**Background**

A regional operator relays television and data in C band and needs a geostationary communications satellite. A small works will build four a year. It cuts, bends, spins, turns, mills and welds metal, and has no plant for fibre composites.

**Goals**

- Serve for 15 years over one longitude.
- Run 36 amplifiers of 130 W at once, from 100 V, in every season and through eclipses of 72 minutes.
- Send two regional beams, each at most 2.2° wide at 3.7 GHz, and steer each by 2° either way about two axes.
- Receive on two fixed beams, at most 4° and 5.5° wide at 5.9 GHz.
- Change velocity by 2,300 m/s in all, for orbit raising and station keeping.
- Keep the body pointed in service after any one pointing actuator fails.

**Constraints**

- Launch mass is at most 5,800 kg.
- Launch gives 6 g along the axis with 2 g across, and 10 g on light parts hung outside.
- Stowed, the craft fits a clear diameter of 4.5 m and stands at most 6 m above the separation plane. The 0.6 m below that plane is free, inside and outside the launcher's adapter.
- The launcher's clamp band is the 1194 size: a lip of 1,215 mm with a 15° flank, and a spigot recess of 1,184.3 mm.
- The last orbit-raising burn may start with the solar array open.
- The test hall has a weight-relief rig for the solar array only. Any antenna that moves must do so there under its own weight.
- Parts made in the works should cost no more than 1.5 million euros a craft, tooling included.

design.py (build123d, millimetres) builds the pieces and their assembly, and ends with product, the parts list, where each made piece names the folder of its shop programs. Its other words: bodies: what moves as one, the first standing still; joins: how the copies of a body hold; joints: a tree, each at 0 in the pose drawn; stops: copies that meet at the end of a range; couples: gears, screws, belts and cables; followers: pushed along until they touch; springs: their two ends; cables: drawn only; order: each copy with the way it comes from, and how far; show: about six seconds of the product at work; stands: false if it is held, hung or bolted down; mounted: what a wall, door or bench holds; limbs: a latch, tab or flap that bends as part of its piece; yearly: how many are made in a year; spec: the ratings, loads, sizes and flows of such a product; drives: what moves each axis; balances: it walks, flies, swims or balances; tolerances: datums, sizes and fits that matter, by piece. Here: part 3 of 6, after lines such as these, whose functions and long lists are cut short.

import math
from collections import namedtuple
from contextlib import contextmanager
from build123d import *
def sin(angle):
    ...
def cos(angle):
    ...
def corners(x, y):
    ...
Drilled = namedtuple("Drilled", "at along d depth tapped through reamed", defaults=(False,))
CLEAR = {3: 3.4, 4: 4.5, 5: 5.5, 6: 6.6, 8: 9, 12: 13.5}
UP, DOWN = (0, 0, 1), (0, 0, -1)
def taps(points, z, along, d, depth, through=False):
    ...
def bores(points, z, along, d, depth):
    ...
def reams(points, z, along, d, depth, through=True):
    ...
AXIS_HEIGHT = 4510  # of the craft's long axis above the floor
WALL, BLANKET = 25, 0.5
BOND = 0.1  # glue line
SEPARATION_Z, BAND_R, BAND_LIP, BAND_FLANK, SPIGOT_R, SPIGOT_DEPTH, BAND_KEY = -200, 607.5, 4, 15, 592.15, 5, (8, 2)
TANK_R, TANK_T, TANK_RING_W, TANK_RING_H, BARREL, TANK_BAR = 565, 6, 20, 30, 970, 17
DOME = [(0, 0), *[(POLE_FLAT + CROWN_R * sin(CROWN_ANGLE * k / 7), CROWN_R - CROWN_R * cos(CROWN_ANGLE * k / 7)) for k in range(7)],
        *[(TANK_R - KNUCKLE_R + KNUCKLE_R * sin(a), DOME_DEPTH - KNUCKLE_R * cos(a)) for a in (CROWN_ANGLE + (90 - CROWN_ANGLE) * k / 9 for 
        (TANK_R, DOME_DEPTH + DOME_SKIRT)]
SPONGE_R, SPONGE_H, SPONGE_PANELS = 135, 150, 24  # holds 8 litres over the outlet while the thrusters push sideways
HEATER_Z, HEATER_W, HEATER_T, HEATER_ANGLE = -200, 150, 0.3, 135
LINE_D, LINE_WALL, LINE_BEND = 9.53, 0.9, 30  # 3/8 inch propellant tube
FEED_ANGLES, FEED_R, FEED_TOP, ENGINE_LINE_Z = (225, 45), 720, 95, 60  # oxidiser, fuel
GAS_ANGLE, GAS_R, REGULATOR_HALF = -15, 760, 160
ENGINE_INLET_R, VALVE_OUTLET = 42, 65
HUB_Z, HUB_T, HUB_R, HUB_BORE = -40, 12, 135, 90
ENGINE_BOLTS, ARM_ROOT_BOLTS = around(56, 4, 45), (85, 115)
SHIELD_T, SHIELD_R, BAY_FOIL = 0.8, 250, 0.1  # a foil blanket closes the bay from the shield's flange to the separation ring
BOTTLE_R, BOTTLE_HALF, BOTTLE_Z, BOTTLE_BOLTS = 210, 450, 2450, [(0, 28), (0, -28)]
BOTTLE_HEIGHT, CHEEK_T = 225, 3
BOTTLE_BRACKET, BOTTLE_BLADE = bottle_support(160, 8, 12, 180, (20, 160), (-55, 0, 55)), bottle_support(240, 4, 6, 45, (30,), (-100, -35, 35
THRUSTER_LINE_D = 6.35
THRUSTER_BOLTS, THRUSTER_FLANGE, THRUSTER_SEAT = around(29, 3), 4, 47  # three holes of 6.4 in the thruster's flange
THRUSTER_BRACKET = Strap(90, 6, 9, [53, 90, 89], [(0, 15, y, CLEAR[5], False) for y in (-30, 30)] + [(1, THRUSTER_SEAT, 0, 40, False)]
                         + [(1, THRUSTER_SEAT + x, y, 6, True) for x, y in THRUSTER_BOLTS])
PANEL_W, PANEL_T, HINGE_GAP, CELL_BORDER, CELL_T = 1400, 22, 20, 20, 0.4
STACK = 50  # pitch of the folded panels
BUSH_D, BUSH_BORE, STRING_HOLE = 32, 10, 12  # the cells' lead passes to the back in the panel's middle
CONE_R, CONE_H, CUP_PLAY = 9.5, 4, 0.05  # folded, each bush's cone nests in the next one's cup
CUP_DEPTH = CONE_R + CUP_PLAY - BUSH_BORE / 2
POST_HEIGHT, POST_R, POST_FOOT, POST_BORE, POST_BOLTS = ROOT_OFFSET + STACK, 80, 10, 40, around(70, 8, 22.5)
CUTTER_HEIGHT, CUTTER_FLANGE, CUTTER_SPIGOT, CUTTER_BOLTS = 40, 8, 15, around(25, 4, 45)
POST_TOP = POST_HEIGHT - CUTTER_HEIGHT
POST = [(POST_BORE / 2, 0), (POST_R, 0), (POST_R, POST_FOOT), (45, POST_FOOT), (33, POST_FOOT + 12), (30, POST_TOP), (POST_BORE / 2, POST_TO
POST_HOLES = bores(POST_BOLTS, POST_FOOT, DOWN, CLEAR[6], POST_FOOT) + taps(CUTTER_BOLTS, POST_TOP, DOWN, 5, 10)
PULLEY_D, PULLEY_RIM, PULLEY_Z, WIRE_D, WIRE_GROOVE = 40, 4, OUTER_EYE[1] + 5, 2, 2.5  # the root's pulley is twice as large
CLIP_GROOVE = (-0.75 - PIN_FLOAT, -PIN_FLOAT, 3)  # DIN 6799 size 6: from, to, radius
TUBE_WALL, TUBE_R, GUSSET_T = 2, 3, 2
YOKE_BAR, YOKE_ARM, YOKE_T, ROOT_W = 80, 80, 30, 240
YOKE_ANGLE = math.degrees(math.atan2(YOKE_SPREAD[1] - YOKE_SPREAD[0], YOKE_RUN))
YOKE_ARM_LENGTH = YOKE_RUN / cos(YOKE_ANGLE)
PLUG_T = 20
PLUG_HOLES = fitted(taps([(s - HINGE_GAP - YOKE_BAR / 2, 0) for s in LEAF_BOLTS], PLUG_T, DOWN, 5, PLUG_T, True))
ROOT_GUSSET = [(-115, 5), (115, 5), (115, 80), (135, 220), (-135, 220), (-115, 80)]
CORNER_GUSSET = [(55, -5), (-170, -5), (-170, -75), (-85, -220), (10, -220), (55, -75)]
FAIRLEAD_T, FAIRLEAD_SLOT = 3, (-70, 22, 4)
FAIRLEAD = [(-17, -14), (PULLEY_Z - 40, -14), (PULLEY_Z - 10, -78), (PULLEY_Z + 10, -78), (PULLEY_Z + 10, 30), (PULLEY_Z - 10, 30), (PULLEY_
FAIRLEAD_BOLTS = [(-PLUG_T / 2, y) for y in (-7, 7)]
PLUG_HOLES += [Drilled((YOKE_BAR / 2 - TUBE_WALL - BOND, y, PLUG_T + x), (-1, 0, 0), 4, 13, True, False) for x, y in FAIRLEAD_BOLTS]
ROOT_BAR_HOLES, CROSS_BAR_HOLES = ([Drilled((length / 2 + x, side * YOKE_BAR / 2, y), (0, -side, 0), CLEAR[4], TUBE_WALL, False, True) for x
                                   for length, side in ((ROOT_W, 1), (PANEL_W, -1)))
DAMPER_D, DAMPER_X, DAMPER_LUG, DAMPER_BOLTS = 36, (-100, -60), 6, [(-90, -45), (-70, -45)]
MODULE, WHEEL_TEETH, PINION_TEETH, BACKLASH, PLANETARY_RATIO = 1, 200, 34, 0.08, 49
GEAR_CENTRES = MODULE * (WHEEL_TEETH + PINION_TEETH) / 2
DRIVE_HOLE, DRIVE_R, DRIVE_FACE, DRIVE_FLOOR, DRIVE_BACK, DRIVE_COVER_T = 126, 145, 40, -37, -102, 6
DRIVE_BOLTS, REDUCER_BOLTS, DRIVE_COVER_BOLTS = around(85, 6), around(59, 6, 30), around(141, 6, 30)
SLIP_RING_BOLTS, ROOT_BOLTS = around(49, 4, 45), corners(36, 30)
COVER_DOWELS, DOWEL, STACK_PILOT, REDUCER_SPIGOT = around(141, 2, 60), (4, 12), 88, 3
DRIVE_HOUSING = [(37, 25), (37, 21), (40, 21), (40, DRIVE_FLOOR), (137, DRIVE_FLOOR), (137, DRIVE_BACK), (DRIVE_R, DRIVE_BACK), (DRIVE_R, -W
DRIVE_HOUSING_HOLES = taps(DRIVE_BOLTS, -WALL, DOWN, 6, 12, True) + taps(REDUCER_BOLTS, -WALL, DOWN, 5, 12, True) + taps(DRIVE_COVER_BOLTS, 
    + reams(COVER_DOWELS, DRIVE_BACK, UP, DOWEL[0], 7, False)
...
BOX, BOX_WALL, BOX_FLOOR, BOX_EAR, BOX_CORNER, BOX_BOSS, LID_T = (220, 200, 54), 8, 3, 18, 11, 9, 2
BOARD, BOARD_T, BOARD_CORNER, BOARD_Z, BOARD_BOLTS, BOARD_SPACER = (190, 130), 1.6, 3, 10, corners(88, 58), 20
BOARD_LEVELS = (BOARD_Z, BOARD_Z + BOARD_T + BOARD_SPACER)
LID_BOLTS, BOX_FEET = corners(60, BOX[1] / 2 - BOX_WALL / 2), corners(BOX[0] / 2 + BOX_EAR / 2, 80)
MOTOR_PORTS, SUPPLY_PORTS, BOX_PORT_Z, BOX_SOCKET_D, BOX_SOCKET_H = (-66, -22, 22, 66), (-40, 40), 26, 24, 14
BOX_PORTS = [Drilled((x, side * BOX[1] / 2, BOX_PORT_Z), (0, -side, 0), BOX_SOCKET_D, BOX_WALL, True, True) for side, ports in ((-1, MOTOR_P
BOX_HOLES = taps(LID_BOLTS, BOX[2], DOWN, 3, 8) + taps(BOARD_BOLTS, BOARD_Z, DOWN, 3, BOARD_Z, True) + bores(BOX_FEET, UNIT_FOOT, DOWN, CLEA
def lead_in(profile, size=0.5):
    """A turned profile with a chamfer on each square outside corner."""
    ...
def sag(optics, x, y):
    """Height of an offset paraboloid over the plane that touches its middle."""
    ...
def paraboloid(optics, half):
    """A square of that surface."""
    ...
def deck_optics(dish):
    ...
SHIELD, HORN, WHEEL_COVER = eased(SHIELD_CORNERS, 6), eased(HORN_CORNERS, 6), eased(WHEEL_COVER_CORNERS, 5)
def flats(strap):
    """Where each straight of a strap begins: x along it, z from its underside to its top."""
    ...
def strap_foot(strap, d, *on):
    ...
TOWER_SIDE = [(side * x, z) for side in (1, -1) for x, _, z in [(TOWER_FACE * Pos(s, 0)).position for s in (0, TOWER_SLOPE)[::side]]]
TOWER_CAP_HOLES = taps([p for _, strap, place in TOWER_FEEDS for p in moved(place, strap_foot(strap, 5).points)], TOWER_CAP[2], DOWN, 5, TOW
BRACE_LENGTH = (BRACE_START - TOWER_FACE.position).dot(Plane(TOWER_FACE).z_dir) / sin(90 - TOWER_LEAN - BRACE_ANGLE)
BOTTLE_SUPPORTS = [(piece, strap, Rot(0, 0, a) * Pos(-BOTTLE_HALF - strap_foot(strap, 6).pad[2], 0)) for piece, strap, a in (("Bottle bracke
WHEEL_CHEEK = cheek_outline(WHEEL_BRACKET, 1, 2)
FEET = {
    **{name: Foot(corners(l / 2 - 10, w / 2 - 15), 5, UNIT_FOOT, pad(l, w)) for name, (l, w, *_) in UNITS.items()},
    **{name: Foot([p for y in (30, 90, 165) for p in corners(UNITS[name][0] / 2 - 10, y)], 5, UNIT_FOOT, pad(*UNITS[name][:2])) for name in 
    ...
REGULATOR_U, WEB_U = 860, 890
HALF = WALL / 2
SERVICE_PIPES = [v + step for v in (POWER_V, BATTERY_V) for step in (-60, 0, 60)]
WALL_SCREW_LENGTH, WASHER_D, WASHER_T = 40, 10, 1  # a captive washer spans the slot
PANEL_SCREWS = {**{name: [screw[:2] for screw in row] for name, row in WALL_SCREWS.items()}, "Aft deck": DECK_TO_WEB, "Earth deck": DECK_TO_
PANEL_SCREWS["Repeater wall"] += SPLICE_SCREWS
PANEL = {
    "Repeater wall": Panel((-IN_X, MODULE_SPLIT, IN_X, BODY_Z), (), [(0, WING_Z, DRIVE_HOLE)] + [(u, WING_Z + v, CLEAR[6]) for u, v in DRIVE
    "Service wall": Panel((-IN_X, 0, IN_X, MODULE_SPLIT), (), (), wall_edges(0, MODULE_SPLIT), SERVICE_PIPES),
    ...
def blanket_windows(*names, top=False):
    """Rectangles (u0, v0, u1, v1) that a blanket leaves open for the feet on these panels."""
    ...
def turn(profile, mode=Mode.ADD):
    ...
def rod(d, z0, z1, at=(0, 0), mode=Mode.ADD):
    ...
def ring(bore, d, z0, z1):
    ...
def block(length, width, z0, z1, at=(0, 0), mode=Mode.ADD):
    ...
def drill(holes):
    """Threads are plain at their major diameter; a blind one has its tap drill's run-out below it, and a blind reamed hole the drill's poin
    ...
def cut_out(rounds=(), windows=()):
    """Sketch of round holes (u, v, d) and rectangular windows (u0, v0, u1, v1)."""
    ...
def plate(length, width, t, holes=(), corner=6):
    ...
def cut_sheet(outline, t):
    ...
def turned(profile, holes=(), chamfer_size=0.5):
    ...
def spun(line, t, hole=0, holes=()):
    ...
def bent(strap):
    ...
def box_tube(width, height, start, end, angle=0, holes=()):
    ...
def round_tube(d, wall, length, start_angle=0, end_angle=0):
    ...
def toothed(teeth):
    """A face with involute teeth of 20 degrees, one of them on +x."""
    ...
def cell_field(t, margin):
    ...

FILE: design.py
def make_hold_down_post():
    return turned(POST, POST_HOLES)


def make_root_bar():
    return box_tube(YOKE_BAR, YOKE_T, -ROOT_W / 2, ROOT_W / 2, holes=ROOT_BAR_HOLES)


def make_cross_bar():
    return box_tube(YOKE_BAR, YOKE_T, -PANEL_W / 2, PANEL_W / 2, holes=CROSS_BAR_HOLES)


def make_yoke_arm():
    return box_tube(YOKE_ARM, YOKE_T, 0, YOKE_ARM_LENGTH, -YOKE_ANGLE)


def make_yoke_plug():
    return plate(YOKE_BAR - 2 * (TUBE_WALL + BOND), YOKE_T - 2 * (TUBE_WALL + BOND), PLUG_T, PLUG_HOLES, 2)


def make_root_gusset():
    return cut_sheet(ROOT_GUSSET, GUSSET_T)


def make_corner_gusset():
    return cut_sheet(CORNER_GUSSET, GUSSET_T)


def make_fairlead():
    low, high, width = FAIRLEAD_SLOT
    with BuildPart() as part:
        with BuildSketch() as outline:
            Polygon(*FAIRLEAD, align=None)
            fillet(outline.vertices(), 4)
            with Locations((PULLEY_Z, (low + high) / 2)):
                SlotOverall(high - low, width, rotation=90, mode=Mode.SUBTRACT)
        extrude(amount=FAIRLEAD_T, dir=UP)
        drill(bores(FAIRLEAD_BOLTS, FAIRLEAD_T, DOWN, CLEAR[4], FAIRLEAD_T))
    return part.part


def make_root_bracket():
    with BuildPart() as part:
        with BuildSketch(Plane.YZ):
            Polygon(*ROOT_SECTION, align=None)
        extrude(amount=ROOT_W / 2, both=True)
        drill(ROOT_BRACKET_HOLES)
    return part.part


# ---------------------------------------------------------------- wing drive
def make_drive_housing():
    return turned(DRIVE_HOUSING, DRIVE_HOUSING_HOLES)


KEY_PLANE = Plane((KEY_FLOOR, 0, KEY_Z), x_dir=UP, z_dir=(1, 0, 0))


def make_drive_shaft():
    with BuildPart() as part:
        turn(lead_in(DRIVE_SHAFT))
        drill(DRIVE_SHAFT_HOLES)
        with BuildSketch(KEY_PLANE):
            SlotOverall(KEY[2], KEY[0])
        extrude(amount=KEY[1], mode=Mode.SUBTRACT)
        block(10, 20, DRIVE_TAIL - 1, DRIVE_BACK, (TAIL_FLAT + 5, 0), Mode.SUBTRACT)
    return part.part


def make_drive_sleeve():
    return turned(DRIVE_SLEEVE)


def make_gear_wheel():
    with BuildPart() as part:
        extrude(toothed(WHEEL_TEETH), GEAR_W, UP)
        turn([(0, 0), *GEAR_BLANK[2::-1], GEAR_BLANK[-1], (0, GEAR_W)], Mode.SUBTRACT)
        drill(GEAR_HOLES)
    return part.part


def make_pinion():
    with BuildPart() as part:
        extrude(Pos(0, 0, PINION_HUB) * toothed(PINION_TEETH), PINION_W, UP)
        rod(2 * PINION_BLANK[1][0], 0, PINION_HUB)
        drill(bores([(0, 0)], 0, UP, MOTOR_SHAFT, PINION_HUB + PINION_W) + PINION_HOLES)
    return part.part


COVER_MOTOR_BOLTS = [(GEAR_CENTRES + x, y) for x, y in MOTOR_BOLTS]
COVER_HOLES = bores(DRIVE_COVER_BOLTS, 0, DOWN, CLEAR[4], DRIVE_COVER_T) + taps(COVER_MOTOR_BOLTS + SLIP_RING_BOLTS, 0, DOWN, 4, DRIVE_COVER_T, True) \
    + reams(COVER_DOWELS, 0, DOWN, DOWEL[0] + 0.02, DRIVE_COVER_T)


def cover_outline():
    with BuildSketch() as outline:
        Circle(DRIVE_R + 2)
        with Locations((GEAR_CENTRES, 0)):
            Circle(COVER_LOBE_R)
        fillet([v for v in outline.vertices() if abs(v.Y) > 1], 12)
    return outline.sketch


def make_drive_cover():
    outline = cover_outline()
    with BuildPart() as part:
        extrude(outline, -DRIVE_COVER_T, UP)
        rod(MOTOR_PILOT, -DRIVE_COVER_T, COVER_RECESS - DRIVE_COVER_T, (GEAR_CENTRES, 0), Mode.SUBTRACT)
        rod(STACK_PILOT, -DRIVE_COVER_T, COVER_RECESS - DRIVE_COVER_T, mode=Mode.SUBTRACT)
        drill(bores([(0, 0), (GEAR_CENTRES, 0)], 0, DOWN, COVER_BORE, DRIVE_COVER_T) + COVER_HOLES)
    return part.part


def box_pocket(inset=0):
    """The drive box's pocket; below the board it leaves a boss in each corner."""
    with BuildSketch() as pocket:
        RectangleRounded(BOX[0] - 2 * BOX_WALL, BOX[1] - 2 * BOX_WALL, BOX_CORNER)
        if inset:
            with Locations(*corners(BOX[0] / 2, BOX[1] / 2)):
                Rectangle(BOX[0] - 2 * (BOARD_BOLTS[0][0] - inset), BOX[1] - 2 * (BOARD_BOLTS[0][1] - inset), mode=Mode.SUBTRACT)
            fillet(pocket.vertices(), BOX_CORNER)
    return pocket.sketch


def make_drive_box():
    upper, lower = box_pocket(), box_pocket(BOX_BOSS)
    with BuildPart() as part:
        block(BOX[0] + 2 * BOX_EAR, BOX[1], 0, UNIT_FOOT)
        block(*BOX[:2], 0, BOX[2])
        extrude(Pos(0, 0, BOARD_Z) * upper, BOX[2], UP, mode=Mode.SUBTRACT)
        extrude(Pos(0, 0, BOX_FLOOR) * lower, BOX[2], UP, mode=Mode.SUBTRACT)
        drill(BOX_HOLES)
    return part.part


def make_drive_box_lid():
    return plate(*BOX[:2], LID_T, bores(LID_BOLTS, LID_T, DOWN, CLEAR[3], LID_T), 2)


def make_drive_board():
    return plate(*BOARD, BOARD_T, bores(BOARD_BOLTS, BOARD_T, DOWN, 3.2, BOARD_T), BOARD_CORNER)


# ---------------------------------------------------------------- reflectors
def stop_slot(stop):
    arc = Edge.make_circle(stop.r, start_angle=stop.slot[0], end_angle=stop.slot[1])
    with BuildSketch() as slot:
        SlotArc(arc, stop.pin[0] + SLOT_PLAY)
    return slot.sketch


def geared_housing(drive):
    slot = stop_slot(drive.stop)
    with BuildPart() as part:
        turn(lead_in(housing_profile(drive)))
        extrude(Pos(0, 0, drive_levels(drive).front) * slot, drive.stop.depth, DOWN, mode=Mode.SUBTRACT)
        drill(housing_holes(drive))
    return part.part


def make_hinge_drive_housing():
    return geared_housing(HINGE_DRIVE)


def make_pitch_drive_housing():
    return geared_housing(PITCH_DRIVE)


def make_hinge_drive_hub():
    return turned(hub_profile(HINGE_DRIVE), hub_holes(HINGE_DRIVE))


def make_pitch_drive_hub():
    return turned(hub_profile(PITCH_DRIVE), hub_holes(PITCH_DRIVE))


def make_hinge_drive_cover():
    return turned(cap_profile(HINGE_DRIVE), cap_holes(HINGE_DRIVE))


def make_pitch_drive_cover():
    return turned(cap_profile(PITCH_DRIVE), cap_holes(PITCH_DRIVE))


def hinge_bracket_offcuts():
    """What the hinge's bracket loses on both sides of its upright, from the shoulders to the round top."""
    half, rise, end = HINGE_DRIVE_BRACKET.width / 2, DRIVE_AXIS - HINGE_SHOULDER, DRIVE_AXIS + HINGE_TOP_R + 5
    angle = math.degrees(math.atan2(half, -rise) - math.acos(HINGE_TOP_R / math.hypot(rise, half)))
    x, y = DRIVE_AXIS + HINGE_TOP_R * cos(angle), HINGE_TOP_R * sin(angle)
    with BuildSketch() as offcuts:
        with BuildLine():
            ThreePointArc((x, y), (DRIVE_AXIS + HINGE_TOP_R, 0), (x, -y))
            Polyline((x, -y), (HINGE_SHOULDER, -half), (HINGE_SHOULDER, -half - 5), (end, -half - 5), (end, half + 5), (HINGE_SHOULDER, half + 5), (HINGE_SHOULDER, half), (x, y))
        make_face()
    return offcuts.sketch


def make_hinge_drive_bracket():
    blank, offcuts, upright = bent(HINGE_DRIVE_BRACKET), hinge_bracket_offcuts(), flats(HINGE_DRIVE_BRACKET)[1]
    with BuildPart() as part:
        add(blank)
        extrude(upright * offcuts, 2 * DRIVE_PLATE_T, both=True, mode=Mode.SUBTRACT)
    return part.part


def make_pitch_drive_bracket():
    return bent(PITCH_DRIVE_BRACKET)


def make_actuator_housing():
    slot = stop_slot(ROLL_STOP)
    with BuildPart() as part:
        turn(lead_in(ACTUATOR_HOUSING))
        extrude(Pos(0, 0, ACTUATOR_FRONT) * slot, ROLL_STOP.depth, DOWN, mode=Mode.SUBTRACT)
        drill(ACTUATOR_HOUSING_HOLES)
    return part.part


def make_actuator_inner_spacer():
    return turned(ACTUATOR_INNER_SPACER, chamfer_size=0.3)


def make_actuator_outer_spacer():
    return turned(ACTUATOR_OUTER_SPACER, chamfer_size=0.3)


def make_actuator_shaft():
    return turned(ACTUATOR_SHAFT, ACTUATOR_SHAFT_HOLES, 0.4)


def make_actuator_sleeve():
    return turned(ACTUATOR_SLEEVE)


def make_actuator_bracket():
    return bent(ACTUATOR_BRACKET)


def make_gimbal_link():
    return bent(GIMBAL_LINK)


def make_dish_bracket():
    return bent(DISH_BRACKET)


def make_gimbal_plate():
    with BuildPart() as part:
        with BuildSketch(Plane.YZ):
            Polygon(*GIMBAL_SECTION, align=None)
        extrude(amount=GIMBAL_PLATE[0] / 2, both=True)
        drill(GIMBAL_PLATE_HOLES)
    return part.part


def make_boom_bar():
    return box_tube(*BOOM_TUBE, -BOOM_WIDTH / 2, BOOM_WIDTH / 2)


def make_boom_arm():
    return box_tube(*BOOM_TUBE, 0, BOOM_ARM)


def make_boom_gusset():
    return cut_sheet(BOOM_GUSSET, GUSSET_T)


FITTING_PLUG = [size - 2 * (TUBE_WALL + BOND) for size in BOOM_TUBE]

def make_boom_fitting():
    with BuildPart() as part:
        with BuildSketch():
            RectangleRounded(*FITTING_FLANGE[:2], 8)
        extrude(amount=FITTING_FLANGE[2])
        with BuildSketch(Plane.XY.offset(FITTING_FLANGE[2])):
            RectangleRounded(*FITTING_PLUG, 3)
        extrude(amount=FITTING_SPIGOT)
        drill(bores(OUTPUT_BOLTS, FITTING_FLANGE[2], DOWN, CLEAR[5], FITTING_FLANGE[2]))
    return part.part


def make_boom_drive_fitting():
    with BuildPart() as part:
        turn(lead_in(DRIVE_FITTING))
        with BuildSketch(Plane.XY.offset(DRIVE_FITTING_T)):
            RectangleRounded(*FITTING_PLUG, 3)
        extrude(amount=DRIVE_PLUG_LENGTH)
        chamfer(part.faces().sort_by(Axis.Z)[-1].edges(), DRIVE_PLUG_LEAD)
        drill(DRIVE_FITTING_HOLES)
    return part.part


def dish_layer(optics, outline, t):
    """A skin or core that lies under the dish's surface."""
    surface = paraboloid(optics, 0.54 * outline.bounding_box().size.X)
    with BuildPart() as part:
        add(Solid.extrude(surface, (0, 0, -t)))
        extrude(outline, 300, UP, both=True, mode=Mode.INTERSECT)
    return part.part


def reflector_outline():
    inset = RIM_W + BOND
    with BuildSketch() as outline:
        RectangleRounded(REFLECTOR_L - 2 * inset, REFLECTOR_W - 2 * inset, REFLECTOR_CORNER - inset)
    return outline.sketch


def make_reflector_shell():
    return dish_layer(SIDE_OPTICS, reflector_outline(), DISH_T)


def make_reflector_rim():
    with BuildPart() as part:
        with BuildLine() as path:
            FilletPolyline((0, -RIM_Y), (RIM_X, -RIM_Y), (RIM_X, RIM_Y), (0, RIM_Y), radius=RIM_RADIUS)
        with BuildSketch(Plane.YZ):
            with Locations((-RIM_Y, 0)):
                RectangleRounded(RIM_W, RIM_H, 2 * RIM_WALL)
                RectangleRounded(RIM_W - 2 * RIM_WALL, RIM_H - 2 * RIM_WALL, RIM_WALL, mode=Mode.SUBTRACT)
        sweep(path=path.line)
        drill(RIM_HOLES)
    return part.part


def make_rim_bush():
    return turned(RIM_BUSH)


def rib(name):
    """A rib follows the sandwich's back from the hub, and ends in a shoulder and a ledge that seat the rim."""
    reach, (angle, *_) = RIBS[name]
    end = reach - RIM_W - RIB_GAP
    radii = [DISH_HUB_R + (end - DISH_HUB_R) * k / 6 for k in range(7)]
    back = [(r, sag(SIDE_OPTICS, r * cos(angle), r * sin(angle)) - SANDWICH - BOND) for r in radii]
    with BuildPart() as part:
        with BuildSketch():
            with BuildLine():
                for k in (0, 2, 4):
                    ThreePointArc(*back[k:k + 3])
                Polyline(back[-1], (end, RIM_Z), (reach - 2, RIM_Z), (reach - 2, RIM_Z - 18), (700, -42), (DISH_HUB_R, DISH_SEAT - VERTEX_Z), back[0])
            make_face()
            with Locations(*[(r, -50 + r / 20) for r in range(200, 701, 100)]):
                Circle(14, mode=Mode.SUBTRACT)
        extrude(amount=RIB_T, dir=UP)
    return part.part


def make_long_rib():
    return rib("Long rib")


def make_inner_long_rib():
    return rib("Inner long rib")


def make_cross_rib():
    return rib("Cross rib")


def make_diagonal_rib():
    return rib("Diagonal rib")


def make_inner_diagonal_rib():
    return rib("Inner diagonal rib")


def make_reflector_hub():
    return turned(DISH_HUB, DISH_HUB_HOLES)


# ---------------------------------------------------------------- wheels
def make_wheel_base():
    with BuildPart() as part:
        turn(lead_in(WHEEL_BASE, 0.4))
        drill(WHEEL_BASE_HOLES)
        with BuildSketch(Plane.XY.offset(8)):
            Circle(SEAL_BORE / 2 + SEAL_GROOVE)
            Circle(SEAL_BORE / 2, mode=Mode.SUBTRACT)
        extrude(amount=-SEAL_DEPTH, mode=Mode.SUBTRACT)
    return part.part


def make_flywheel():
    return turned(FLYWHEEL, FLYWHEEL_HOLES)


def make_wheel_inner_spacer():
    return turned(WHEEL_INNER_SPACER, chamfer_size=0.3)


def make_wheel_outer_spacer():
    return turned(WHEEL_OUTER_SPACER, chamfer_size=0.3)


def make_wheel_cover():
    return spun(WHEEL_COVER, WHEEL_COVER_T, 0, WHEEL_COVER_HOLES)


def make_wheel_bracket():
    return bent(WHEEL_BRACKET)


def make_wheel_cheek():
    return cut_sheet(WHEEL_CHEEK, CHEEK_T)


# ---------------------------------------------------------------- Earth deck
def deck_dish_layer(dish, t):
    with BuildSketch() as outline:
        Circle(dish.d / 2)
        with Locations(*DISH_BOLTS):
            Circle(SPOOL_D / 2, mode=Mode.SUBTRACT)
    return dish_layer(deck_optics(dish), outline.sketch, t)


def make_large_dish():
    return deck_dish_layer(LARGE_DISH, DISH_T)


def make_small_dish():
    return deck_dish_layer(SMALL_DISH, DISH_T)


def deck_dish_rim(dish):
    """A band that follows the dish's edge and closes its core."""
    with BuildSketch() as outline:
        Circle(dish.d / 2 + BOND + DISH_RIM_T)
        Circle(dish.d / 2 + BOND, mode=Mode.SUBTRACT)
    return dish_layer(deck_optics(dish), outline.sketch, dish.rim)


def make_large_dish_rim():
    return deck_dish_rim(LARGE_DISH)


def make_small_dish_rim():
    return deck_dish_rim(SMALL_DISH)


def make_dish_spool():
    return turned(SPOOL, chamfer_size=0.3)


def make_tall_stand():
    return round_tube(STAND_D, STAND_WALL, LARGE_DISH.height, 0, -LARGE_DISH.tilt)


def make_short_stand():
    return round_tube(STAND_D, STAND_WALL, SMALL_DISH.height, 0, -SMALL_DISH.tilt)


def make_stand_base():
    return plate(STAND_BASE, STAND_BASE, STAND_PLATE_T, bores(STAND_FEET, STAND_PLATE_T, DOWN, CLEAR[6], STAND_PLATE_T) + bores([(0, 0)], STAND_PLATE_T, DOWN, 150, STAND_PLATE_T), 15)


def make_stand_head():
    with BuildPart() as part:
        ring(STAND_HEAD_BORE, STAND_HEAD_D, 0, STAND_HEAD_T)
        drill(STAND_HEAD_HOLES)
    return part.part


def make_tower_wall():
    return bent(TOWER_WALL)


def make_tower_side():
    return cut_sheet(TOWER_SIDE, TOWER_T)


def make_tower_cap():
    return plate(*TOWER_CAP, TOWER_CAP_HOLES)


BRACE_MITRES = (BRACE_ANGLE - 90, TOWER_LEAN + BRACE_ANGLE)


def make_tower_brace():
    return round_tube(BRACE_D, BRACE_WALL, BRACE_LENGTH, *BRACE_MITRES)


def make_brace_pad():
    return plate(*BRACE_PAD, bores(BRACE_FEET, BRACE_PAD[2], DOWN, CLEAR[6], BRACE_PAD[2]))


def make_feed_horn():
    return spun(HORN, HORN_T, HORN_THROAT, HORN_HOLES)


def make_side_feed_bracket():
    return bent(SIDE_FEED_BRACKET)


def make_large_feed_bracket():
    return bent(LARGE_FEED_BRACKET)


def make_small_feed_bracket():
    return bent(SMALL_FEED_BRACKET)


def make_mast():
    return round_tube(MAST_D, MAST_WALL, MAST_LENGTH)


def make_mast_base():
    return plate(MAST_BASE, MAST_BASE, STAND_PLATE_T, bores(MAST_FEET, STAND_PLATE_T, DOWN, CLEAR[6], STAND_PLATE_T) + bores([(0, 0)], STAND_PLATE_T, DOWN, 60, STAND_PLATE_T), 15)


# ---------------------------------------------------------------- bought parts
SCREW_HEAD = {3: (5.5, 2.5), 4: (7, 3), 5: (8.5, 4), 6: (10, 5), 8: (13, 6), 12: (18, 10)}  # ISO 4762: head and key
PLUG_H = 12
STEPPER_PLUG = 58 + PLUG_H / 2  # behind the motor's face


def make_screw(d, length):
    head, key = SCREW_HEAD[d]
    with BuildPart() as part:
        rod(d, -length, 0)
        rod(head, 0, d)
        with BuildSketch(Plane.XY.offset(d)):
            RegularPolygon(key / 2, 6, major_radius=False)
        extrude(amount=-0.55 * d, mode=Mode.SUBTRACT)
    return part.part


def make_wall_screw():
    screw = make_screw(5, WALL_SCREW_LENGTH)
    with BuildPart() as part:
        with Locations((0, 0, WASHER_T)):
            add(screw)
        rod(WASHER_D, 0, WASHER_T)
    return part.part


def make_shoulder_screw(shank, length, d, thread):
    head, key = SCREW_HEAD[d]
    with BuildPart() as part:
        rod(d, -length - thread, -length)
        rod(shank - 0.015, -length, 0)
        rod(max(head, shank + 4), 0, d)
        with BuildSketch(Plane.XY.offset(d)):
            RegularPolygon(key / 2, 6, major_radius=False)
        extrude(amount=-0.55 * d, mode=Mode.SUBTRACT)
    return part.part


def make_pin(d, length):
    with BuildPart() as part:
        rod(d, 0, length)
    return part.part


SPACER_HOLES = taps([(0, 0)], BOARD_SPACER, DOWN, 3, 8)


def make_board_spacer():
    with BuildPart() as part:
        with BuildSketch():
            RegularPolygon(2.75, 6, major_radius=False)
        extrude(amount=BOARD_SPACER)
        rod(3, -8, 0)
        drill(SPACER_HOLES)
    return part.part


def make_set_screw():
    with BuildPart() as part:
        rod(4, -6, 0)
    return part.part


def make_spindle_nut():
    with BuildPart() as part:
        with BuildSketch():
            RegularPolygon(9, 6, major_radius=False)
            Circle(6, mode=Mode.SUBTRACT)
        extrude(amount=6)
    return part.part


def make_ring(bore, d, z0, z1):
    """A bearing ring, a motor's stator or rotor, or a sensor ring."""
    return turned([(bore / 2, z0), (d / 2, z0), (d / 2, z1), (bore / 2, z1)], chamfer_size=0.4)


def make_retaining_ring():
    with BuildPart() as part:
        ring(2 * CLIP_GROOVE[2], 12, 0, 0.7)
        block(8, 5.3, 0, 0.7, (4, 0), Mode.SUBTRACT)
    return part.part


def make_lock_nut():
    with BuildPart() as part:
        turn([(25, 0), (30, 0), (35, -3), (35, -11), (25, -11)])
        with Locations((0, 0, -5.5)), PolarLocations(35, 4):
            Box(5, 6, 11, mode=Mode.SUBTRACT)
    return part.part


def make_key():
    with BuildPart() as part:
        with BuildSketch(KEY_PLANE):
            SlotOverall(KEY[2], KEY[0])
        extrude(amount=KEY[1])
    return part.part


def make_stepper_stator(brake=0):
    """A brake lies behind the windings, with a chamber for its disc."""
    with BuildPart() as part:
        rod(2 * ACTUATOR_R, -5, 0)
        rod(56, -58 - brake, -5)
        ring(46, MOTOR_PILOT - 0.06, 0, 1)
        rod(48, -46, -12, mode=Mode.SUBTRACT)
        with Locations((0, 0, -29)), PolarLocations(19, 8):  # eight poles
            Box(11, 7, 34)
        rod(MOTOR_SHAFT + 0.1, -62 if brake else -54, 0, mode=Mode.SUBTRACT)
        if brake:
            rod(44, -65, -60, mode=Mode.SUBTRACT)
        drill(bores(MOTOR_BOLTS, 0, DOWN, CLEAR[4], 5))
        block(18, 10, -STEPPER_PLUG - brake, -58 - brake)
    return part.part


ROTOR_HOLES = taps([(0, 0)], 20, DOWN, 3, 8)


def make_stepper_rotor(brake=0):
    with BuildPart() as part:
        rod(26.5, -45.9, -12.1)
        rod(MOTOR_SHAFT, -62 if brake else -53, 20)
        if brake:
            rod(42, -64.9, -60.1)
        block(2, 8, 2, 20, (MOTOR_FLAT + 1, 0), Mode.SUBTRACT)
        drill(ROTOR_HOLES)
    return part.part


def make_reducer_case():
    with BuildPart() as part:
        turn([(36.5, DRIVE_FLOOR + REDUCER_SPIGOT), (39.98, DRIVE_FLOOR + REDUCER_SPIGOT), (39.98, DRIVE_FLOOR), (66, DRIVE_FLOOR), (66, REDUCER_BACK),
              (35.05, REDUCER_BACK), (35.05, -72), (50.05, -72), (50.05, -39), (36.5, -39)])
        drill(bores(REDUCER_BOLTS, DRIVE_FLOOR, DOWN, CLEAR[5], DRIVE_FLOOR - REDUCER_BACK))
    return part.part


def make_reducer_output():
    with BuildPart() as part:
        turn([(20, -37), (30, -37), (30, -39.1), (50, -39.1), (50, -59), (20, -59)])
        block(10, KEY[0], -60, -36, (KEY_FLOOR + KEY[1] - 4.7, 0), Mode.SUBTRACT)
    return part.part


CARRIER_HOLES = taps(GEAR_BOLTS, GEAR_Z + GEAR_W, UP, 4, 8)


def make_reducer_carrier():
    with BuildPart() as part:
        turn([(20.5, -59.1), (48, -59.1), (48, -71.9), (35, -71.9), (35, GEAR_Z + GEAR_W), (GEAR_BORE / 2 - 0.02, GEAR_Z + GEAR_W), (GEAR_BORE / 2 - 0.02, -89), (20.5, -89)])
        drill(CARRIER_HOLES)
    return part.part


STACK_SPIGOT = [(30, 1), (STACK_PILOT / 2 - 0.02, 1), (STACK_PILOT / 2 - 0.02, 0), (55, 0)]


def make_resolver_stator():
    with BuildPart() as part:
        turn([*STACK_SPIGOT, (55, -RESOLVER_T), (STACK_PILOT / 2, -RESOLVER_T), (STACK_PILOT / 2, COVER_RECESS - RESOLVER_T), (30, COVER_RECESS - RESOLVER_T),
              (30, -14), (34, -14), (34, -2), (30, -2)])
        drill(bores(SLIP_RING_BOLTS, 0, DOWN, CLEAR[4], RESOLVER_T))
        block(20, 10, -14, -2, (0, 58))
    return part.part


def make_resolver_rotor():
    with BuildPart() as part:
        turn([(16, -0.5), (29.5, -0.5), (29.5, -2.1), (33.7, -2.1), (33.7, -13.9), (29.5, -13.9), (29.5, -15.5), (16, -15.5)])
        block(2, 12, -15.5, -0.5, (TAIL_FLAT + 1.02, 0))
    return part.part


def make_slip_ring_stator():
    with BuildPart() as part:
        turn([(22, 0), (30, 0), *STACK_SPIGOT, (55, -7), (42, -7), (42, -86), (22, -86), (22, -80), (32, -80), (32, -6), (22, -6)])
        drill(bores(SLIP_RING_BOLTS, 0, DOWN, CLEAR[4], 7))
        block(18, 40, -76, -16, (-48, 0))
    return part.part


def make_slip_ring_rotor():
    with BuildPart() as part:
        ring(32, 43.9, -85, -1)
        block(2, 12, -85, -1, (TAIL_FLAT + 1.02, 0))
        for k in range(8):
            ring(40, 62, -6.1 - 9.4 * k - 8, -6.1 - 9.4 * k)
    return part.part


FLEXSPLINE_HOLES = taps(FLEXSPLINE_BOLTS, ACTUATOR_BEARING_Z, DOWN, 4, 6, True)
WAVE_HUB = 22  # from the motor's face


def make_flexspline():
    cup = [(FLEXSPLINE_BORE / 2, 0), (14.25, 0), (14.25, 4), (22, 4), (22, 32), (21.4, 32), (21.4, 4.6), (14.25, 4.6), (14.25, 6), (FLEXSPLINE_BORE / 2, 6)]
    with BuildPart() as part:
        turn([(r, ACTUATOR_BEARING_Z - depth) for r, depth in cup])
        drill(FLEXSPLINE_HOLES)
    return part.part


def make_wave_generator():
    """It slides on the motor's flat, and a screw in the shaft's end holds it."""
    with BuildPart() as part:
        rod(42.7, 2.5, 8)
        rod(16, 8, WAVE_HUB)
        with BuildSketch():
            Circle(MOTOR_SHAFT / 2 + 0.01)
            with Locations((MOTOR_FLAT + 1.01, 0)):
                Rectangle(2, 8, mode=Mode.SUBTRACT)
        extrude(amount=WAVE_HUB - 2, mode=Mode.SUBTRACT)
        drill(bores([(0, 0)], WAVE_HUB, DOWN, CLEAR[3], 2))
    return part.part


GEARHEAD_KEY_PLANE = Plane((GEARHEAD_KEY_FLOOR, 0, GEARHEAD_KEY_Z), x_dir=UP, z_dir=(1, 0, 0))
GEARHEAD_END = GEARHEAD_SHAFT[1] + 2  # where the wave generator's screw bears
GEARHEAD_OUTPUT_HOLES = taps([(0, 0)], GEARHEAD_SHAFT[1], DOWN, 3, 8)


def reducer_holes(drive):
    circle = drive.reducer.output_bolts
    return taps(circle.points, drive_levels(drive).face, DOWN, circle.d, 1.5 * circle.d)


def make_wave_case(drive):
    """The circular spline, with the outer ring of the output bearing."""
    unit, z = drive.reducer, drive_levels(drive)
    flange, body, spigot, race, spline = unit.flange[0] / 2, unit.body[0] / 2 - 0.02, unit.spigot[0] / 2 - 0.02, unit.output[0] / 2 + 0.1, unit.wave_d / 2 + 1.1
    shoulder, end = z.face - unit.output[1] - 0.1, z.back - unit.spigot[1]
    return turned([(race, z.face - 1), (race, shoulder), (spline, shoulder), (spline, end), (spigot, end), (spigot, z.back), (flange, z.back), (flange, z.seat), (body, z.seat), (body, z.face - 1)],
                  bores(unit.case_bolts.points, z.back, UP, CLEAR[unit.case_bolts.d], unit.flange[1]))


def make_wave_output(drive):
    """The output flange with the flexspline."""
    unit, z = drive.reducer, drive_levels(drive)
    register, bore, cup, floor = unit.register[0] / 2, unit.register[1] / 2, unit.wave_d / 2 + 0.1, z.face - unit.output[1]
    return turned([(register, z.face), (register, z.face - REGISTER_DEPTH), (bore, z.face - REGISTER_DEPTH), (bore, floor), (cup, floor), (cup, z.back - 2), (cup + 0.9, z.back - 2),
                   (cup + 0.9, floor), (unit.output[0] / 2, floor), (unit.output[0] / 2, z.face)], reducer_holes(drive))


def make_keyed_wave_generator(drive):
    """It slides over the gearhead's key, and a screw in the shaft's end holds it."""
    with BuildPart() as part:
        rod(drive.reducer.wave_d, CAP_DEPTH - 2, GEARHEAD_END)
        rod(20, 4, CAP_DEPTH - 2)
        rod(GEARHEAD_SHAFT[0] + 0.02, 0, GEARHEAD_SHAFT[1], mode=Mode.SUBTRACT)
        block(4, GEARHEAD_KEY[0], 0, GEARHEAD_SHAFT[1], (GEARHEAD_KEY_FLOOR + GEARHEAD_KEY[1] - 1.8, 0), Mode.SUBTRACT)
        drill(bores([(0, 0)], GEARHEAD_END, DOWN, CLEAR[3], 2))
    return part.part


def gearhead_holes(drive):
    return taps(GEARHEAD_BOLTS, 0, DOWN, 4, 8) + taps(MOTOR_BOLTS, -drive.gearhead.length - GEARHEAD_ADAPTER, UP, 4, 8, True)


def make_gearhead_case(drive):
    end, r, pilot = -drive.gearhead.length - GEARHEAD_ADAPTER, GEARHEAD_D / 2, GEARHEAD_PILOT / 2 - 0.02
    return turned([(6.05, 2), (6.05, -12), (13, -12), (13, end + COVER_RECESS), (MOTOR_PILOT / 2, end + COVER_RECESS), (MOTOR_PILOT / 2, end), (ACTUATOR_R, end), (ACTUATOR_R, end + 8),
                   (r, end + 8), (r, 0), (pilot, 0), (pilot, 2)], gearhead_holes(drive) + [Drilled((r, 0, end + SUN_SCREW), (-1, 0, 0), 6, r - 13, False, True)])


def make_gearhead_output(drive):
    end, r = -drive.gearhead.length - 5, GEARHEAD_SHAFT[0] / 2
    with BuildPart() as part:
        turn([(0, GEARHEAD_SHAFT[1]), (0, end + 16), (4.05, end + 16), (4.05, end), (12.9, end), (12.9, -12.1), (6, -12.1), (6, 4), (r, 4), (r, GEARHEAD_SHAFT[1])])
        with BuildSketch(GEARHEAD_KEY_PLANE):
            SlotOverall(GEARHEAD_KEY[2], GEARHEAD_KEY[0])
        extrude(amount=GEARHEAD_KEY[1], mode=Mode.SUBTRACT)
        drill(GEARHEAD_OUTPUT_HOLES)
    return part.part


SUN_HOLES = [Drilled((10, 0, SUN_SCREW), (-1, 0, 0), 4, 7.5, True, True)]


def make_gearhead_sun():
    with BuildPart() as part:
        turn([(0, 38), (0, 20.5), (MOTOR_SHAFT / 2, 20.5), (MOTOR_SHAFT / 2, 2), (10, 2), (10, 22.8), (4, 22.8), (4, 38)])
        drill(SUN_HOLES)
    return part.part


def make_gearhead_key():
    with BuildPart() as part:
        with BuildSketch(GEARHEAD_KEY_PLANE):
            SlotOverall(GEARHEAD_KEY[2], GEARHEAD_KEY[0])
        extrude(amount=GEARHEAD_KEY[1])
    return part.part


def make_potentiometer_track(drive):
    floor = drive_levels(drive).front - TRACK_SEAT
    return make_ring(drive.neck + 7.2, drive.neck + 2 * TRACK_W - 0.06, floor, floor + 5)


def make_potentiometer_wiper(drive):
    front = drive_levels(drive).front
    return make_ring(drive.neck + 0.04, drive.neck + 7, front - 6, front)


def make_damper_case():
    with BuildPart() as part:
        turn([(15.05, -10), (53, -10), (53, ACTUATOR_SEAT), (ACTUATOR_R, ACTUATOR_SEAT), (ACTUATOR_R, -60), (0, -60), (0, -50), (28, -50), (28, -25), (15.05, -25)])
        drill(bores(ACTUATOR_BOLTS, -10, DOWN, CLEAR[5], 6))
    return part.part


DAMPER_HOLES = taps(OUTPUT_BOLTS, 0, DOWN, 5, 8, True)


def make_damper_rotor():
    with BuildPart() as part:
        turn([(0, 0), (ACTUATOR_R, 0), (ACTUATOR_R, -8), (15, -8), (15, -25.1), (27.8, -25.1), (27.8, -49.9), (0, -49.9)])
        drill(DAMPER_HOLES)
    return part.part


DAMPER_SEAT = (STACK - PANEL_T) / 2  # the root bracket's face, from the hinge's axis
FORK_W, FORK_JAWS = 16, [STACK / 2 + side * (YOKE_T / 2 + GUSSET_T + BOND) for side in (-1, 1)]
FORK_SCREW = (DAMPER_X[1] + 1 + FORK_W / 2, 42)
FORK_HOLES = taps([FORK_SCREW], FORK_JAWS[0] - 6, UP, 4, 6, True)


def make_root_damper_case():
    with BuildPart() as part:
        block(DAMPER_X[1] - DAMPER_X[0], 46, DAMPER_SEAT - DAMPER_LUG, DAMPER_SEAT, (sum(DAMPER_X) / 2, -31))
        with Locations(Plane.YZ):
            rod(DAMPER_D, *DAMPER_X)
            rod(12.1, DAMPER_X[0] + 4, DAMPER_X[1], mode=Mode.SUBTRACT)
            rod(28, DAMPER_X[0] + 8, DAMPER_X[1] - 8, mode=Mode.SUBTRACT)
        drill(bores(DAMPER_BOLTS, DAMPER_SEAT, DOWN, CLEAR[5], DAMPER_LUG))
    return part.part


def make_root_damper_rotor():
    """Its fork takes the yoke's root bar; a set screw takes up the play."""
    near, far = FORK_JAWS
    with BuildPart() as part:
        with BuildSketch(Plane.YZ.offset(DAMPER_X[1] + 1)):
            Polygon((0, near - 6), (50, near - 6), (50, near), (HINGE_GAP - 1, near), (HINGE_GAP - 1, far), (50, far), (50, far + 6), (10, far + 6), (0, near), align=None)
            Circle(14)
        extrude(amount=FORK_W)
        drill(FORK_HOLES)
        with Locations(Plane.YZ):
            rod(12, DAMPER_X[0] + 4.1, DAMPER_X[1] + 1)
            rod(27.8, DAMPER_X[0] + 8.1, DAMPER_X[1] - 8.1)
    return part.part

def make_box_socket():
    with BuildPart() as part:
        rod(BOX_SOCKET_D, -BOX_WALL, 0)
        rod(BOX_SOCKET_D + 4, 0, BOX_SOCKET_H)
    return part.part


def make_pinch_off_tube():
    with BuildPart() as part:
        turn([(2, 8), (3.95, 8), (3.95, 0), (7, 0), (7, -2), (3, -2), (3, -20), (0, -24), (0, -20), (2, -18)])
    return part.part


def make_tank_sponge():
    """Close radial panels round a screened trap; the screen isn't drawn"""
    with BuildPart() as part:
        turn([(10, 0), *DOME[1:3], (DOME[2][0], 3), (20, 3), (20, SPONGE_H), (0, SPONGE_H), (0, SPONGE_H - 1), (19, SPONGE_H - 1), (19, 3), (10, 3)])
        with Locations((0, 0, SPONGE_H / 2 + 4)), PolarLocations((SPONGE_R + 19.5) / 2, SPONGE_PANELS, 180 / SPONGE_PANELS):
            Box(SPONGE_R - 19.5, 0.5, SPONGE_H - 10)
        with Locations(Plane.XZ, Plane.YZ):
            rod(4.5, -25, 25, (0, 6), Mode.SUBTRACT)
    return part.part


HEATER_R = TANK_R + TANK_T + 0.05


def make_tank_heater():
    with BuildPart() as part:
        ring(2 * HEATER_R, 2 * (HEATER_R + HEATER_T), -HEATER_W / 2, HEATER_W / 2)
        block(8, 20, -15, 15, (HEATER_R + 4.1, 0))  # thermostat and terminals
    return part.part


def make_wheel_seal():
    with BuildPart() as part:
        Torus((SEAL_BORE + SEAL_CORD) / 2, SEAL_CORD / 2)
    return part.part


def make_feedthrough():
    with BuildPart() as part:
        rod(15.9, 0, 12)
        rod(24, -PLUG_H, 0)
    return part.part


def foot_plate(name):
    foot = FEET[name]
    block(foot.pad[2] - foot.pad[0], foot.pad[3] - foot.pad[1], 0, foot.t)
    drill(bores(foot.points, foot.t, DOWN, CLEAR[foot.d], foot.t))


def socket_x(name, k):
    length, _, _, slices = UNITS[name]
    return (length - 44) * ((k % slices + 0.5) / slices - 0.5)


def make_unit(name):
    """A box of stacked electronic slices, each with its socket on top."""
    length, width, height, slices = UNITS[name]
    with BuildPart() as part:
        foot_plate(name)
        block(length - 48, width - 4, UNIT_FOOT, height - 2)
        with Locations(*[(socket_x(name, k), 0, 0) for k in range(slices)]):
            block((length - 44) / slices - 2, width, UNIT_FOOT, height)
            block(16, 0.6 * width, height, height + PLUG_H)
    return part.part


def make_tube_amplifier():
    with BuildPart() as part:
        foot_plate("Tube amplifier")
        block(340, 80, UNIT_FOOT, 100, (50, 30))  # high-voltage supply
        block(340, 44, UNIT_FOOT, 52, (-60, -42))  # travelling-wave tube
        with Locations(Plane.YZ.offset(110)):
            rod(62, 0, 120, (-42, 37.5))  # collector
        block(130, 70, UNIT_FOOT, 60, (-170, 30))  # channel amplifier
        block(16, 50, 100, 100 + PLUG_H, (190, 30))
        block(26, 42, 52, 52 + PLUG_H, (-210, -42))
    return part.part


def make_battery_pack():
    cell = [(0, 8), (CELL_D / 2, 8), (CELL_D / 2, CELL_H - 50), (38, CELL_H - 28), (22, CELL_H - 14), (6, CELL_H - 12), (6, CELL_H), (0, CELL_H)]
    with BuildPart() as one:
        turn(cell)
    with BuildPart() as part:
        foot_plate("Battery pack")
        block(3 * CELL_PITCH + 2, 3 * CELL_PITCH + 2, 8, 60)
        with GridLocations(CELL_PITCH, CELL_PITCH, 3, 3):
            add(one.part)
    return part.part


def make_heat_pipe():
    depth = WALL - 2 * PANEL["Repeater wall"].skin
    with BuildPart() as part:
        with BuildSketch(Plane.YZ):
            Rectangle(HEAT_PIPE[1], depth)
            with Locations((12, 0), (-12, 0)):
                Rectangle(10, depth - 4, mode=Mode.SUBTRACT)
        extrude(amount=HEAT_PIPE[0] / 2, both=True)
    return part.part


def make_mirror_field(module):
    u0, v0, u1, v1 = MIRRORS[module]
    cuts = cut_out([(u, v, 14) for u, v in PANEL_SCREWS[f"{module} wall"]], blanket_windows(f"{module} wall"))
    with BuildPart() as part:
        with BuildSketch():
            with Locations((u0, v0)):
                Rectangle(u1 - u0, v1 - v0, align=Align.MIN)
            add(cuts, mode=Mode.SUBTRACT)
        extrude(amount=MIRROR_T)
    return part.part


def make_solar_cells():
    return cell_field(CELL_T, 0)


def make_engine():
    bell = [(8.2, -190), (30, -225), (70, -300), (105, -390), (132, -490), (149, -590)]
    with BuildPart() as part:
        turn([(0, 0), (65, 0), (65, -8), (36, -8), (36, -150), (12, -186), *[(r + 1.5, z) for r, z in bell[1:]], *bell[::-1], (33, -150), (33, -20), (0, -20)])
        drill(bores(ENGINE_BOLTS, 0, DOWN, CLEAR[6], 8))
        level = ENGINE_LINE_Z - HUB_Z + SHIELD_T
        for a in FEED_ANGLES:  # valves with their inlets
            rod(34, 0, level + 20, (20 * cos(a), 20 * sin(a)))
            with Locations(Plane((0, 0, level), z_dir=(cos(a), sin(a), 0))):
                rod(LINE_D, 20, ENGINE_INLET_R)
    return part.part


def make_thruster():
    with BuildPart() as part:
        turn([(0, 60), (15, 60), (15, THRUSTER_FLANGE), (36, THRUSTER_FLANGE), (36, 0), (9, 0), (9, -12), (5.5, -16), (5.5, -32), (3, -38), (11, -58), (16, -76), (18.2, -95),
              (17.5, -95), (15.2, -76), (10.2, -58), (1.4, -38), (1.4, -30), (0, -30)])
        drill(bores(THRUSTER_BOLTS, THRUSTER_FLANGE, DOWN, 6.4, THRUSTER_FLANGE))
        for side in (1, -1):  # valves and inlet tubes
            block(28, 28, 12, 52, (7, 26 * side))
            rod(THRUSTER_LINE_D, 52, 70, (7, 26 * side))
    return part.part


BOTTLE_HOLES = [Drilled((side * BOTTLE_HALF, y, 0), (-side, 0, 0), 6, 14, True, False) for side in (1, -1) for _, y in BOTTLE_BOLTS]


def make_helium_bottle():
    end = [(10, BOTTLE_HALF + 20), (10, BOTTLE_HALF), (40, BOTTLE_HALF), (40, BOTTLE_HALF - 25)] + [(BOTTLE_R * sin(a), 220 + BOTTLE_R * cos(a)) for a in range(20, 91, 10)]
    inside = [((BOTTLE_R - 9) * sin(a), 220 + (BOTTLE_R - 9) * cos(a)) for a in range(0, 91, 15)]
    with BuildPart() as part:
        for half, mode in (([(0, BOTTLE_HALF + 20), *end], Mode.ADD), (inside, Mode.SUBTRACT)):
            with BuildSketch():
                Polygon(*[(z, r) for r, z in half], *[(-z, r) for r, z in half[::-1]], align=None)
            revolve(axis=Axis.X, mode=mode)
        drill(BOTTLE_HOLES)
    return part.part


CHECK_VALVE_X, CHECK_VALVE_Z = GAS_R * cos(GAS_ANGLE) - REGULATOR_U, -GAS_R * sin(GAS_ANGLE) - HALF


def make_pressure_control_module():
    with BuildPart() as part:
        foot_plate("Pressure control module")
        block(50, 200, UNIT_FOOT, CHECK_VALVE_Z + 20, (CHECK_VALVE_X + 15, 0))  # check valves
        with Locations(Plane.XZ):
            rod(LINE_D, -REGULATOR_HALF, REGULATOR_HALF, (CHECK_VALVE_X, CHECK_VALVE_Z))
        for y in (-70, 70):  # each tank's relief valve and vent
            rod(30, CHECK_VALVE_Z + 20, CHECK_VALVE_Z + 50, (CHECK_VALVE_X + 15, y))
        rod(80, UNIT_FOOT, 140, (0, 0))  # regulator
        for y in (-80, 0, 80):  # pyrotechnic valves and filter
            rod(40, UNIT_FOOT, 100, (85, y))
    return part.part


def make_latch_valve_module():
    with BuildPart() as part:
        foot_plate("Latch valve module")
        block(90, 110, UNIT_FOOT, 55)
        rod(LINE_D, 55, FEED_TOP - WALL)
        with Locations(Plane.YZ):
            rod(LINE_D, -VALVE_OUTLET, 0, (0, ENGINE_LINE_Z - WALL))
        for side in (1, -1):
            rod(30, 55, 75, (20, 38 * side))
        rod(THRUSTER_LINE_D, 55, 70, (-25, -38))  # fill line, on the tank's side of the valves
    return part.part


def make_fill_and_drain_valve():
    with BuildPart() as part:
        foot_plate("Fill and drain valve")
        rod(24, UNIT_FOOT, 45)
        rod(30, 45, 62)  # sealing cap
    return part.part


def make_umbilical_socket():
    with BuildPart() as part:
        foot_plate("Umbilical socket")
        rod(50, UNIT_FOOT, -SEPARATION_Z)
    return part.part


def make_earth_sensor():
    with BuildPart() as part:
        foot_plate("Earth sensor")
        block(150, 130, UNIT_FOOT, 110)
        ring(80, 90, 110, 150)
    return part.part


def make_star_tracker():
    with BuildPart() as part:
        foot_plate("Star tracker")
        block(120, 120, UNIT_FOOT, 100)
        turn([(30, 100), (36, 100), (70, 240), (68, 240)])
    return part.part


def make_sun_sensor():
    with BuildPart() as part:
        foot_plate("Sun sensor")
        block(70, 70, UNIT_FOOT, 40)
        block(44, 6, 36, 40, mode=Mode.SUBTRACT)
    return part.part


def make_safe_plug():
    with BuildPart() as part:
        foot_plate("Safe plug")
        rod(56, UNIT_FOOT, 40)
    return part.part


def make_launch_lock():
    with BuildPart() as part:
        foot_plate("Launch lock")
        turn([(4, UNIT_FOOT), (26, UNIT_FOOT), (26, 20), (15, LOCK_HEIGHT), (LOCK_CONE_R, LOCK_HEIGHT), (LOCK_CONE_R - LOCK_CONE_H, LOCK_HEIGHT + LOCK_CONE_H), (4, LOCK_HEIGHT + LOCK_CONE_H)])
    return part.part


def make_bolt_catcher():
    with BuildPart() as part:
        rod(RIM_BUSH_BORE - 0.1, 0, 20)
        rod(20, -30, 0)
    return part.part


ANCHOR_HOLES = taps([(0, 0)], 10, DOWN, 8, 16)


def make_bolt_cutter():
    with BuildPart() as part:
        turn([(0, -CUTTER_SPIGOT), (POST_BORE / 2 - 0.05, -CUTTER_SPIGOT), (POST_BORE / 2 - 0.05, 0), (30, 0), (30, CUTTER_FLANGE), (18, CUTTER_FLANGE), (18, CUTTER_HEIGHT),
              (CONE_R, CUTTER_HEIGHT), (CONE_R - CONE_H, CUTTER_HEIGHT + CONE_H), (BUSH_BORE / 2, CUTTER_HEIGHT + CONE_H), (BUSH_BORE / 2, 10), (0, 10)])
        drill(bores(CUTTER_BOLTS, CUTTER_FLANGE, DOWN, CLEAR[5], CUTTER_FLANGE) + ANCHOR_HOLES)
    return part.part


def make_tie_retractor():
    with BuildPart() as part:
        turn([(2.5, -25), (BUSH_BORE / 2 - 0.05, -25), (BUSH_BORE / 2 - 0.05, CUP_DEPTH + 0.05), (CONE_R + CUP_PLAY, 0),
              (BUSH_D / 2, 0), (BUSH_D / 2, 18), (0, 18), (0, 12), (2.5, 12)])
    return part.part


SPLITTER_HOLES = taps(HORN_BOLTS, 0, UP, 4, 10, True)


def make_polarisation_splitter():
    with BuildPart() as part:
        ring(HORN_THROAT, 86, 0, 10)
        ring(HORN_THROAT, 62, 10, 70)
        block(62, 62, 70, 95)
        block(62, 18, 25, 60, (0, 37))  # side port
        drill(SPLITTER_HOLES)
    return part.part


def make_command_antenna():
    with BuildPart() as part:
        turn([(0, -25), (MAST_D / 2 - MAST_WALL - BOND, -25), (MAST_D / 2 - MAST_WALL - BOND, 0), (85, 0), (85, 50), (30, 200), (0, 200)])
    return part.part


# ---------------------------------------------------------------- assembly: places, bodies, joins and order
CRAFT = Pos(0, 0, AXIS_HEIGHT) * Rot(0, -90, 0)
HALVES = (CRAFT, CRAFT * Rot(0, 0, 180))  # the south and east side; the north and west side
PLACES, BODIES, STEPS = {}, {"bus": []}, [[]]
GROUPS, JOINS, JOINTS, STOPS, COUPLES, DRIVES, SPRINGS, LIMBS, FOLLOWERS, CABLES = ([] for _ in range(10))


def spot(frame, *point):
    return [round(v, 3) for v in (frame * Pos(*point)).position] if point else spot(frame, 0, 0, 0)


def way(frame, direction=UP):
    return [round(v, 6) for v in (frame * Pos(*direction)).position - frame.position]


def facing(origin, x_dir, z_dir):
    return Location(Plane(origin, x_dir=x_dir, z_dir=z_dir))


def copy_of(piece, place, body="bus"):
    PLACES.setdefault(piece, []).append(place)
    name = f"{piece}-{len(PLACES[piece])}"
    BODIES.setdefault(body, []).append(name)
    return name


def body_of(name):
    return next(body for body, names in BODIES.items() if name in names)


def step(names, frame, direction=UP, travel=60):
    STEPS[-1].append({"put": names, "from": way(frame, direction), "travel": travel} if STEPS[-1] else {"put": names})


def fit(piece, place, body="bus", direction=UP, travel=60, **joins):
    """Puts one copy in from a direction of its own frame, and joins it: glue=[...], weld=[...], press=[...]."""
    name = copy_of(piece, place, body)
    step([name], place, direction, travel)
    for how, others in joins.items():
        JOINS.extend([name, other, how] for other in others)
    return name


def fit_unit(parts, frame, direction=UP, travel=60):
    """Puts the parts (piece, place, body) of one bought unit in together."""
    names = [copy_of(*part) for part in parts]
    step(names, frame, direction, travel)
    return names


def bolts(piece, frame, points, z, body, travel):
    step([copy_of(piece, frame * Pos(x, y, z), body) for x, y in points], frame, UP, travel)


def screws(d, length, frame, points, z=0, body="bus", travel=0):
    bolts(f"Screw M{d}x{length}", frame, points, z, body, travel or length + 2)


@contextmanager
def aside(name, frame, direction=UP, travel=200):
    """What is fitted within is built aside, and then goes in as one."""
    STEPS.append([])
    yield
    steps = STEPS.pop()
    name = f"{name} {len(GROUPS) + 1}"
    GROUPS.append({"group": name, "steps": steps})
    step(["@" + name], frame, direction, travel)


FLIP = Rot(180, 0, 0)


def hinge_joint(name, on, frame, direction=UP, **more):
    JOINTS.append({"name": name, "type": "hinge", "on": on, "moves": name, "at": spot(frame), "axis": way(frame, direction), **more})


def bolt_down(kind, frame):
    foot = FEET[kind]
    screws(foot.d, 25 if foot.t > 8 else 20 if foot.d == 6 and foot.t > 4 else 16, frame, foot.points, foot.t)


def lay_up(name, frame, body="bus"):
    panel = PANEL[name]
    under = fit(f"{name} skin", frame, body)
    middle = [fit(f"{name} core", frame * Pos(0, 0, panel.skin), body, glue=[under])]
    middle += [fit("Heat pipe", frame * Pos(0, v, HALF), glue=[under]) for v in panel.pipes]
    return under, middle[0], fit(f"{name} skin", frame * Pos(0, 0, panel.thick - panel.skin), body, glue=middle)


def fit_thruster(frame):
    fit("Thruster bracket", frame)
    bolt_down("Thruster", frame)
    place = frame * flats(THRUSTER_BRACKET)[1] * Pos(THRUSTER_SEAT, 0, THRUSTER_BRACKET.t)
    fit("Thruster", place, travel=100)
    screws(6, 10, place, THRUSTER_BOLTS, THRUSTER_FLANGE, travel=90)


def fit_tracker(frame):
    fit("Tracker bracket", frame)
    bolt_down("Tracker bracket", frame)
    place = frame * flats(TRACKER_BRACKET)[1] * Pos(TRACKER_SEAT, 0, TRACKER_BRACKET.t)
    fit("Star tracker", place)
    screws(5, 12, place, TRACKER_BOLTS, UNIT_FOOT)


def fit_hold_down(frame):
    fit("Hold-down post", frame)
    bolt_down("Hold-down", frame)
    fit("Bolt cutter", frame * Pos(0, 0, POST_TOP))
    screws(5, 16, frame, CUTTER_BOLTS, POST_TOP + CUTTER_FLANGE)


def fit_with_cheeks(piece, strap, cheek, place, frame, direction):
    with aside("bracket", frame, direction, 60):
        bracket = fit(piece, place)
        for y, side in ((strap.width / 2 + CHEEK_T, DOWN), (-strap.width / 2, UP)):
            fit(cheek, place * Pos(0, y) * Rot(90, 0, 0), direction=side, weld=[bracket])


def fit_bottle(frame):
    with aside("bottle", frame):
        fit("Helium bottle", frame * Pos(0, 0, BOTTLE_HEIGHT))
        for piece, strap, place in BOTTLE_SUPPORTS:
            if strap is BOTTLE_BRACKET:
                fit_with_cheeks(piece, strap, "Bottle cheek", frame * place, frame * place, (-1, 0, 0))
            else:
                fit(piece, frame * place, direction=(-1, 0, 0))
            screws(6, strap.t + 12, frame * place * flats(strap)[1] * Pos(BOTTLE_HEIGHT - strap.t - strap.r, 0), BOTTLE_BOLTS, strap.t)
    for _, strap, place in BOTTLE_SUPPORTS:
        screws(6, strap.t + 12, frame * place, strap_foot(strap, 6).points, strap.t)


def fit_drive_electronics(frame):
    with aside("drive electronics", frame):
        fit("Drive box", frame)
        for port in BOX_PORTS:
            fit("Box socket", frame * Plane(port.at, z_dir=-Vector(port.along)).location, travel=15)
        fit("Drive board", frame * Pos(0, 0, BOARD_LEVELS[0]))
        bolts("Board spacer", frame, BOARD_BOLTS, BOARD_LEVELS[0] + BOARD_T, "bus", 60)
        fit("Drive board", frame * Pos(0, 0, BOARD_LEVELS[1]))
        screws(3, 8, frame, BOARD_BOLTS, BOARD_LEVELS[1] + BOARD_T)
        fit("Drive box lid", frame * Pos(0, 0, BOX[2]))
        screws(3, 8, frame, LID_BOLTS, BOX[2] + LID_T)
    bolt_down("Drive electronics", frame)
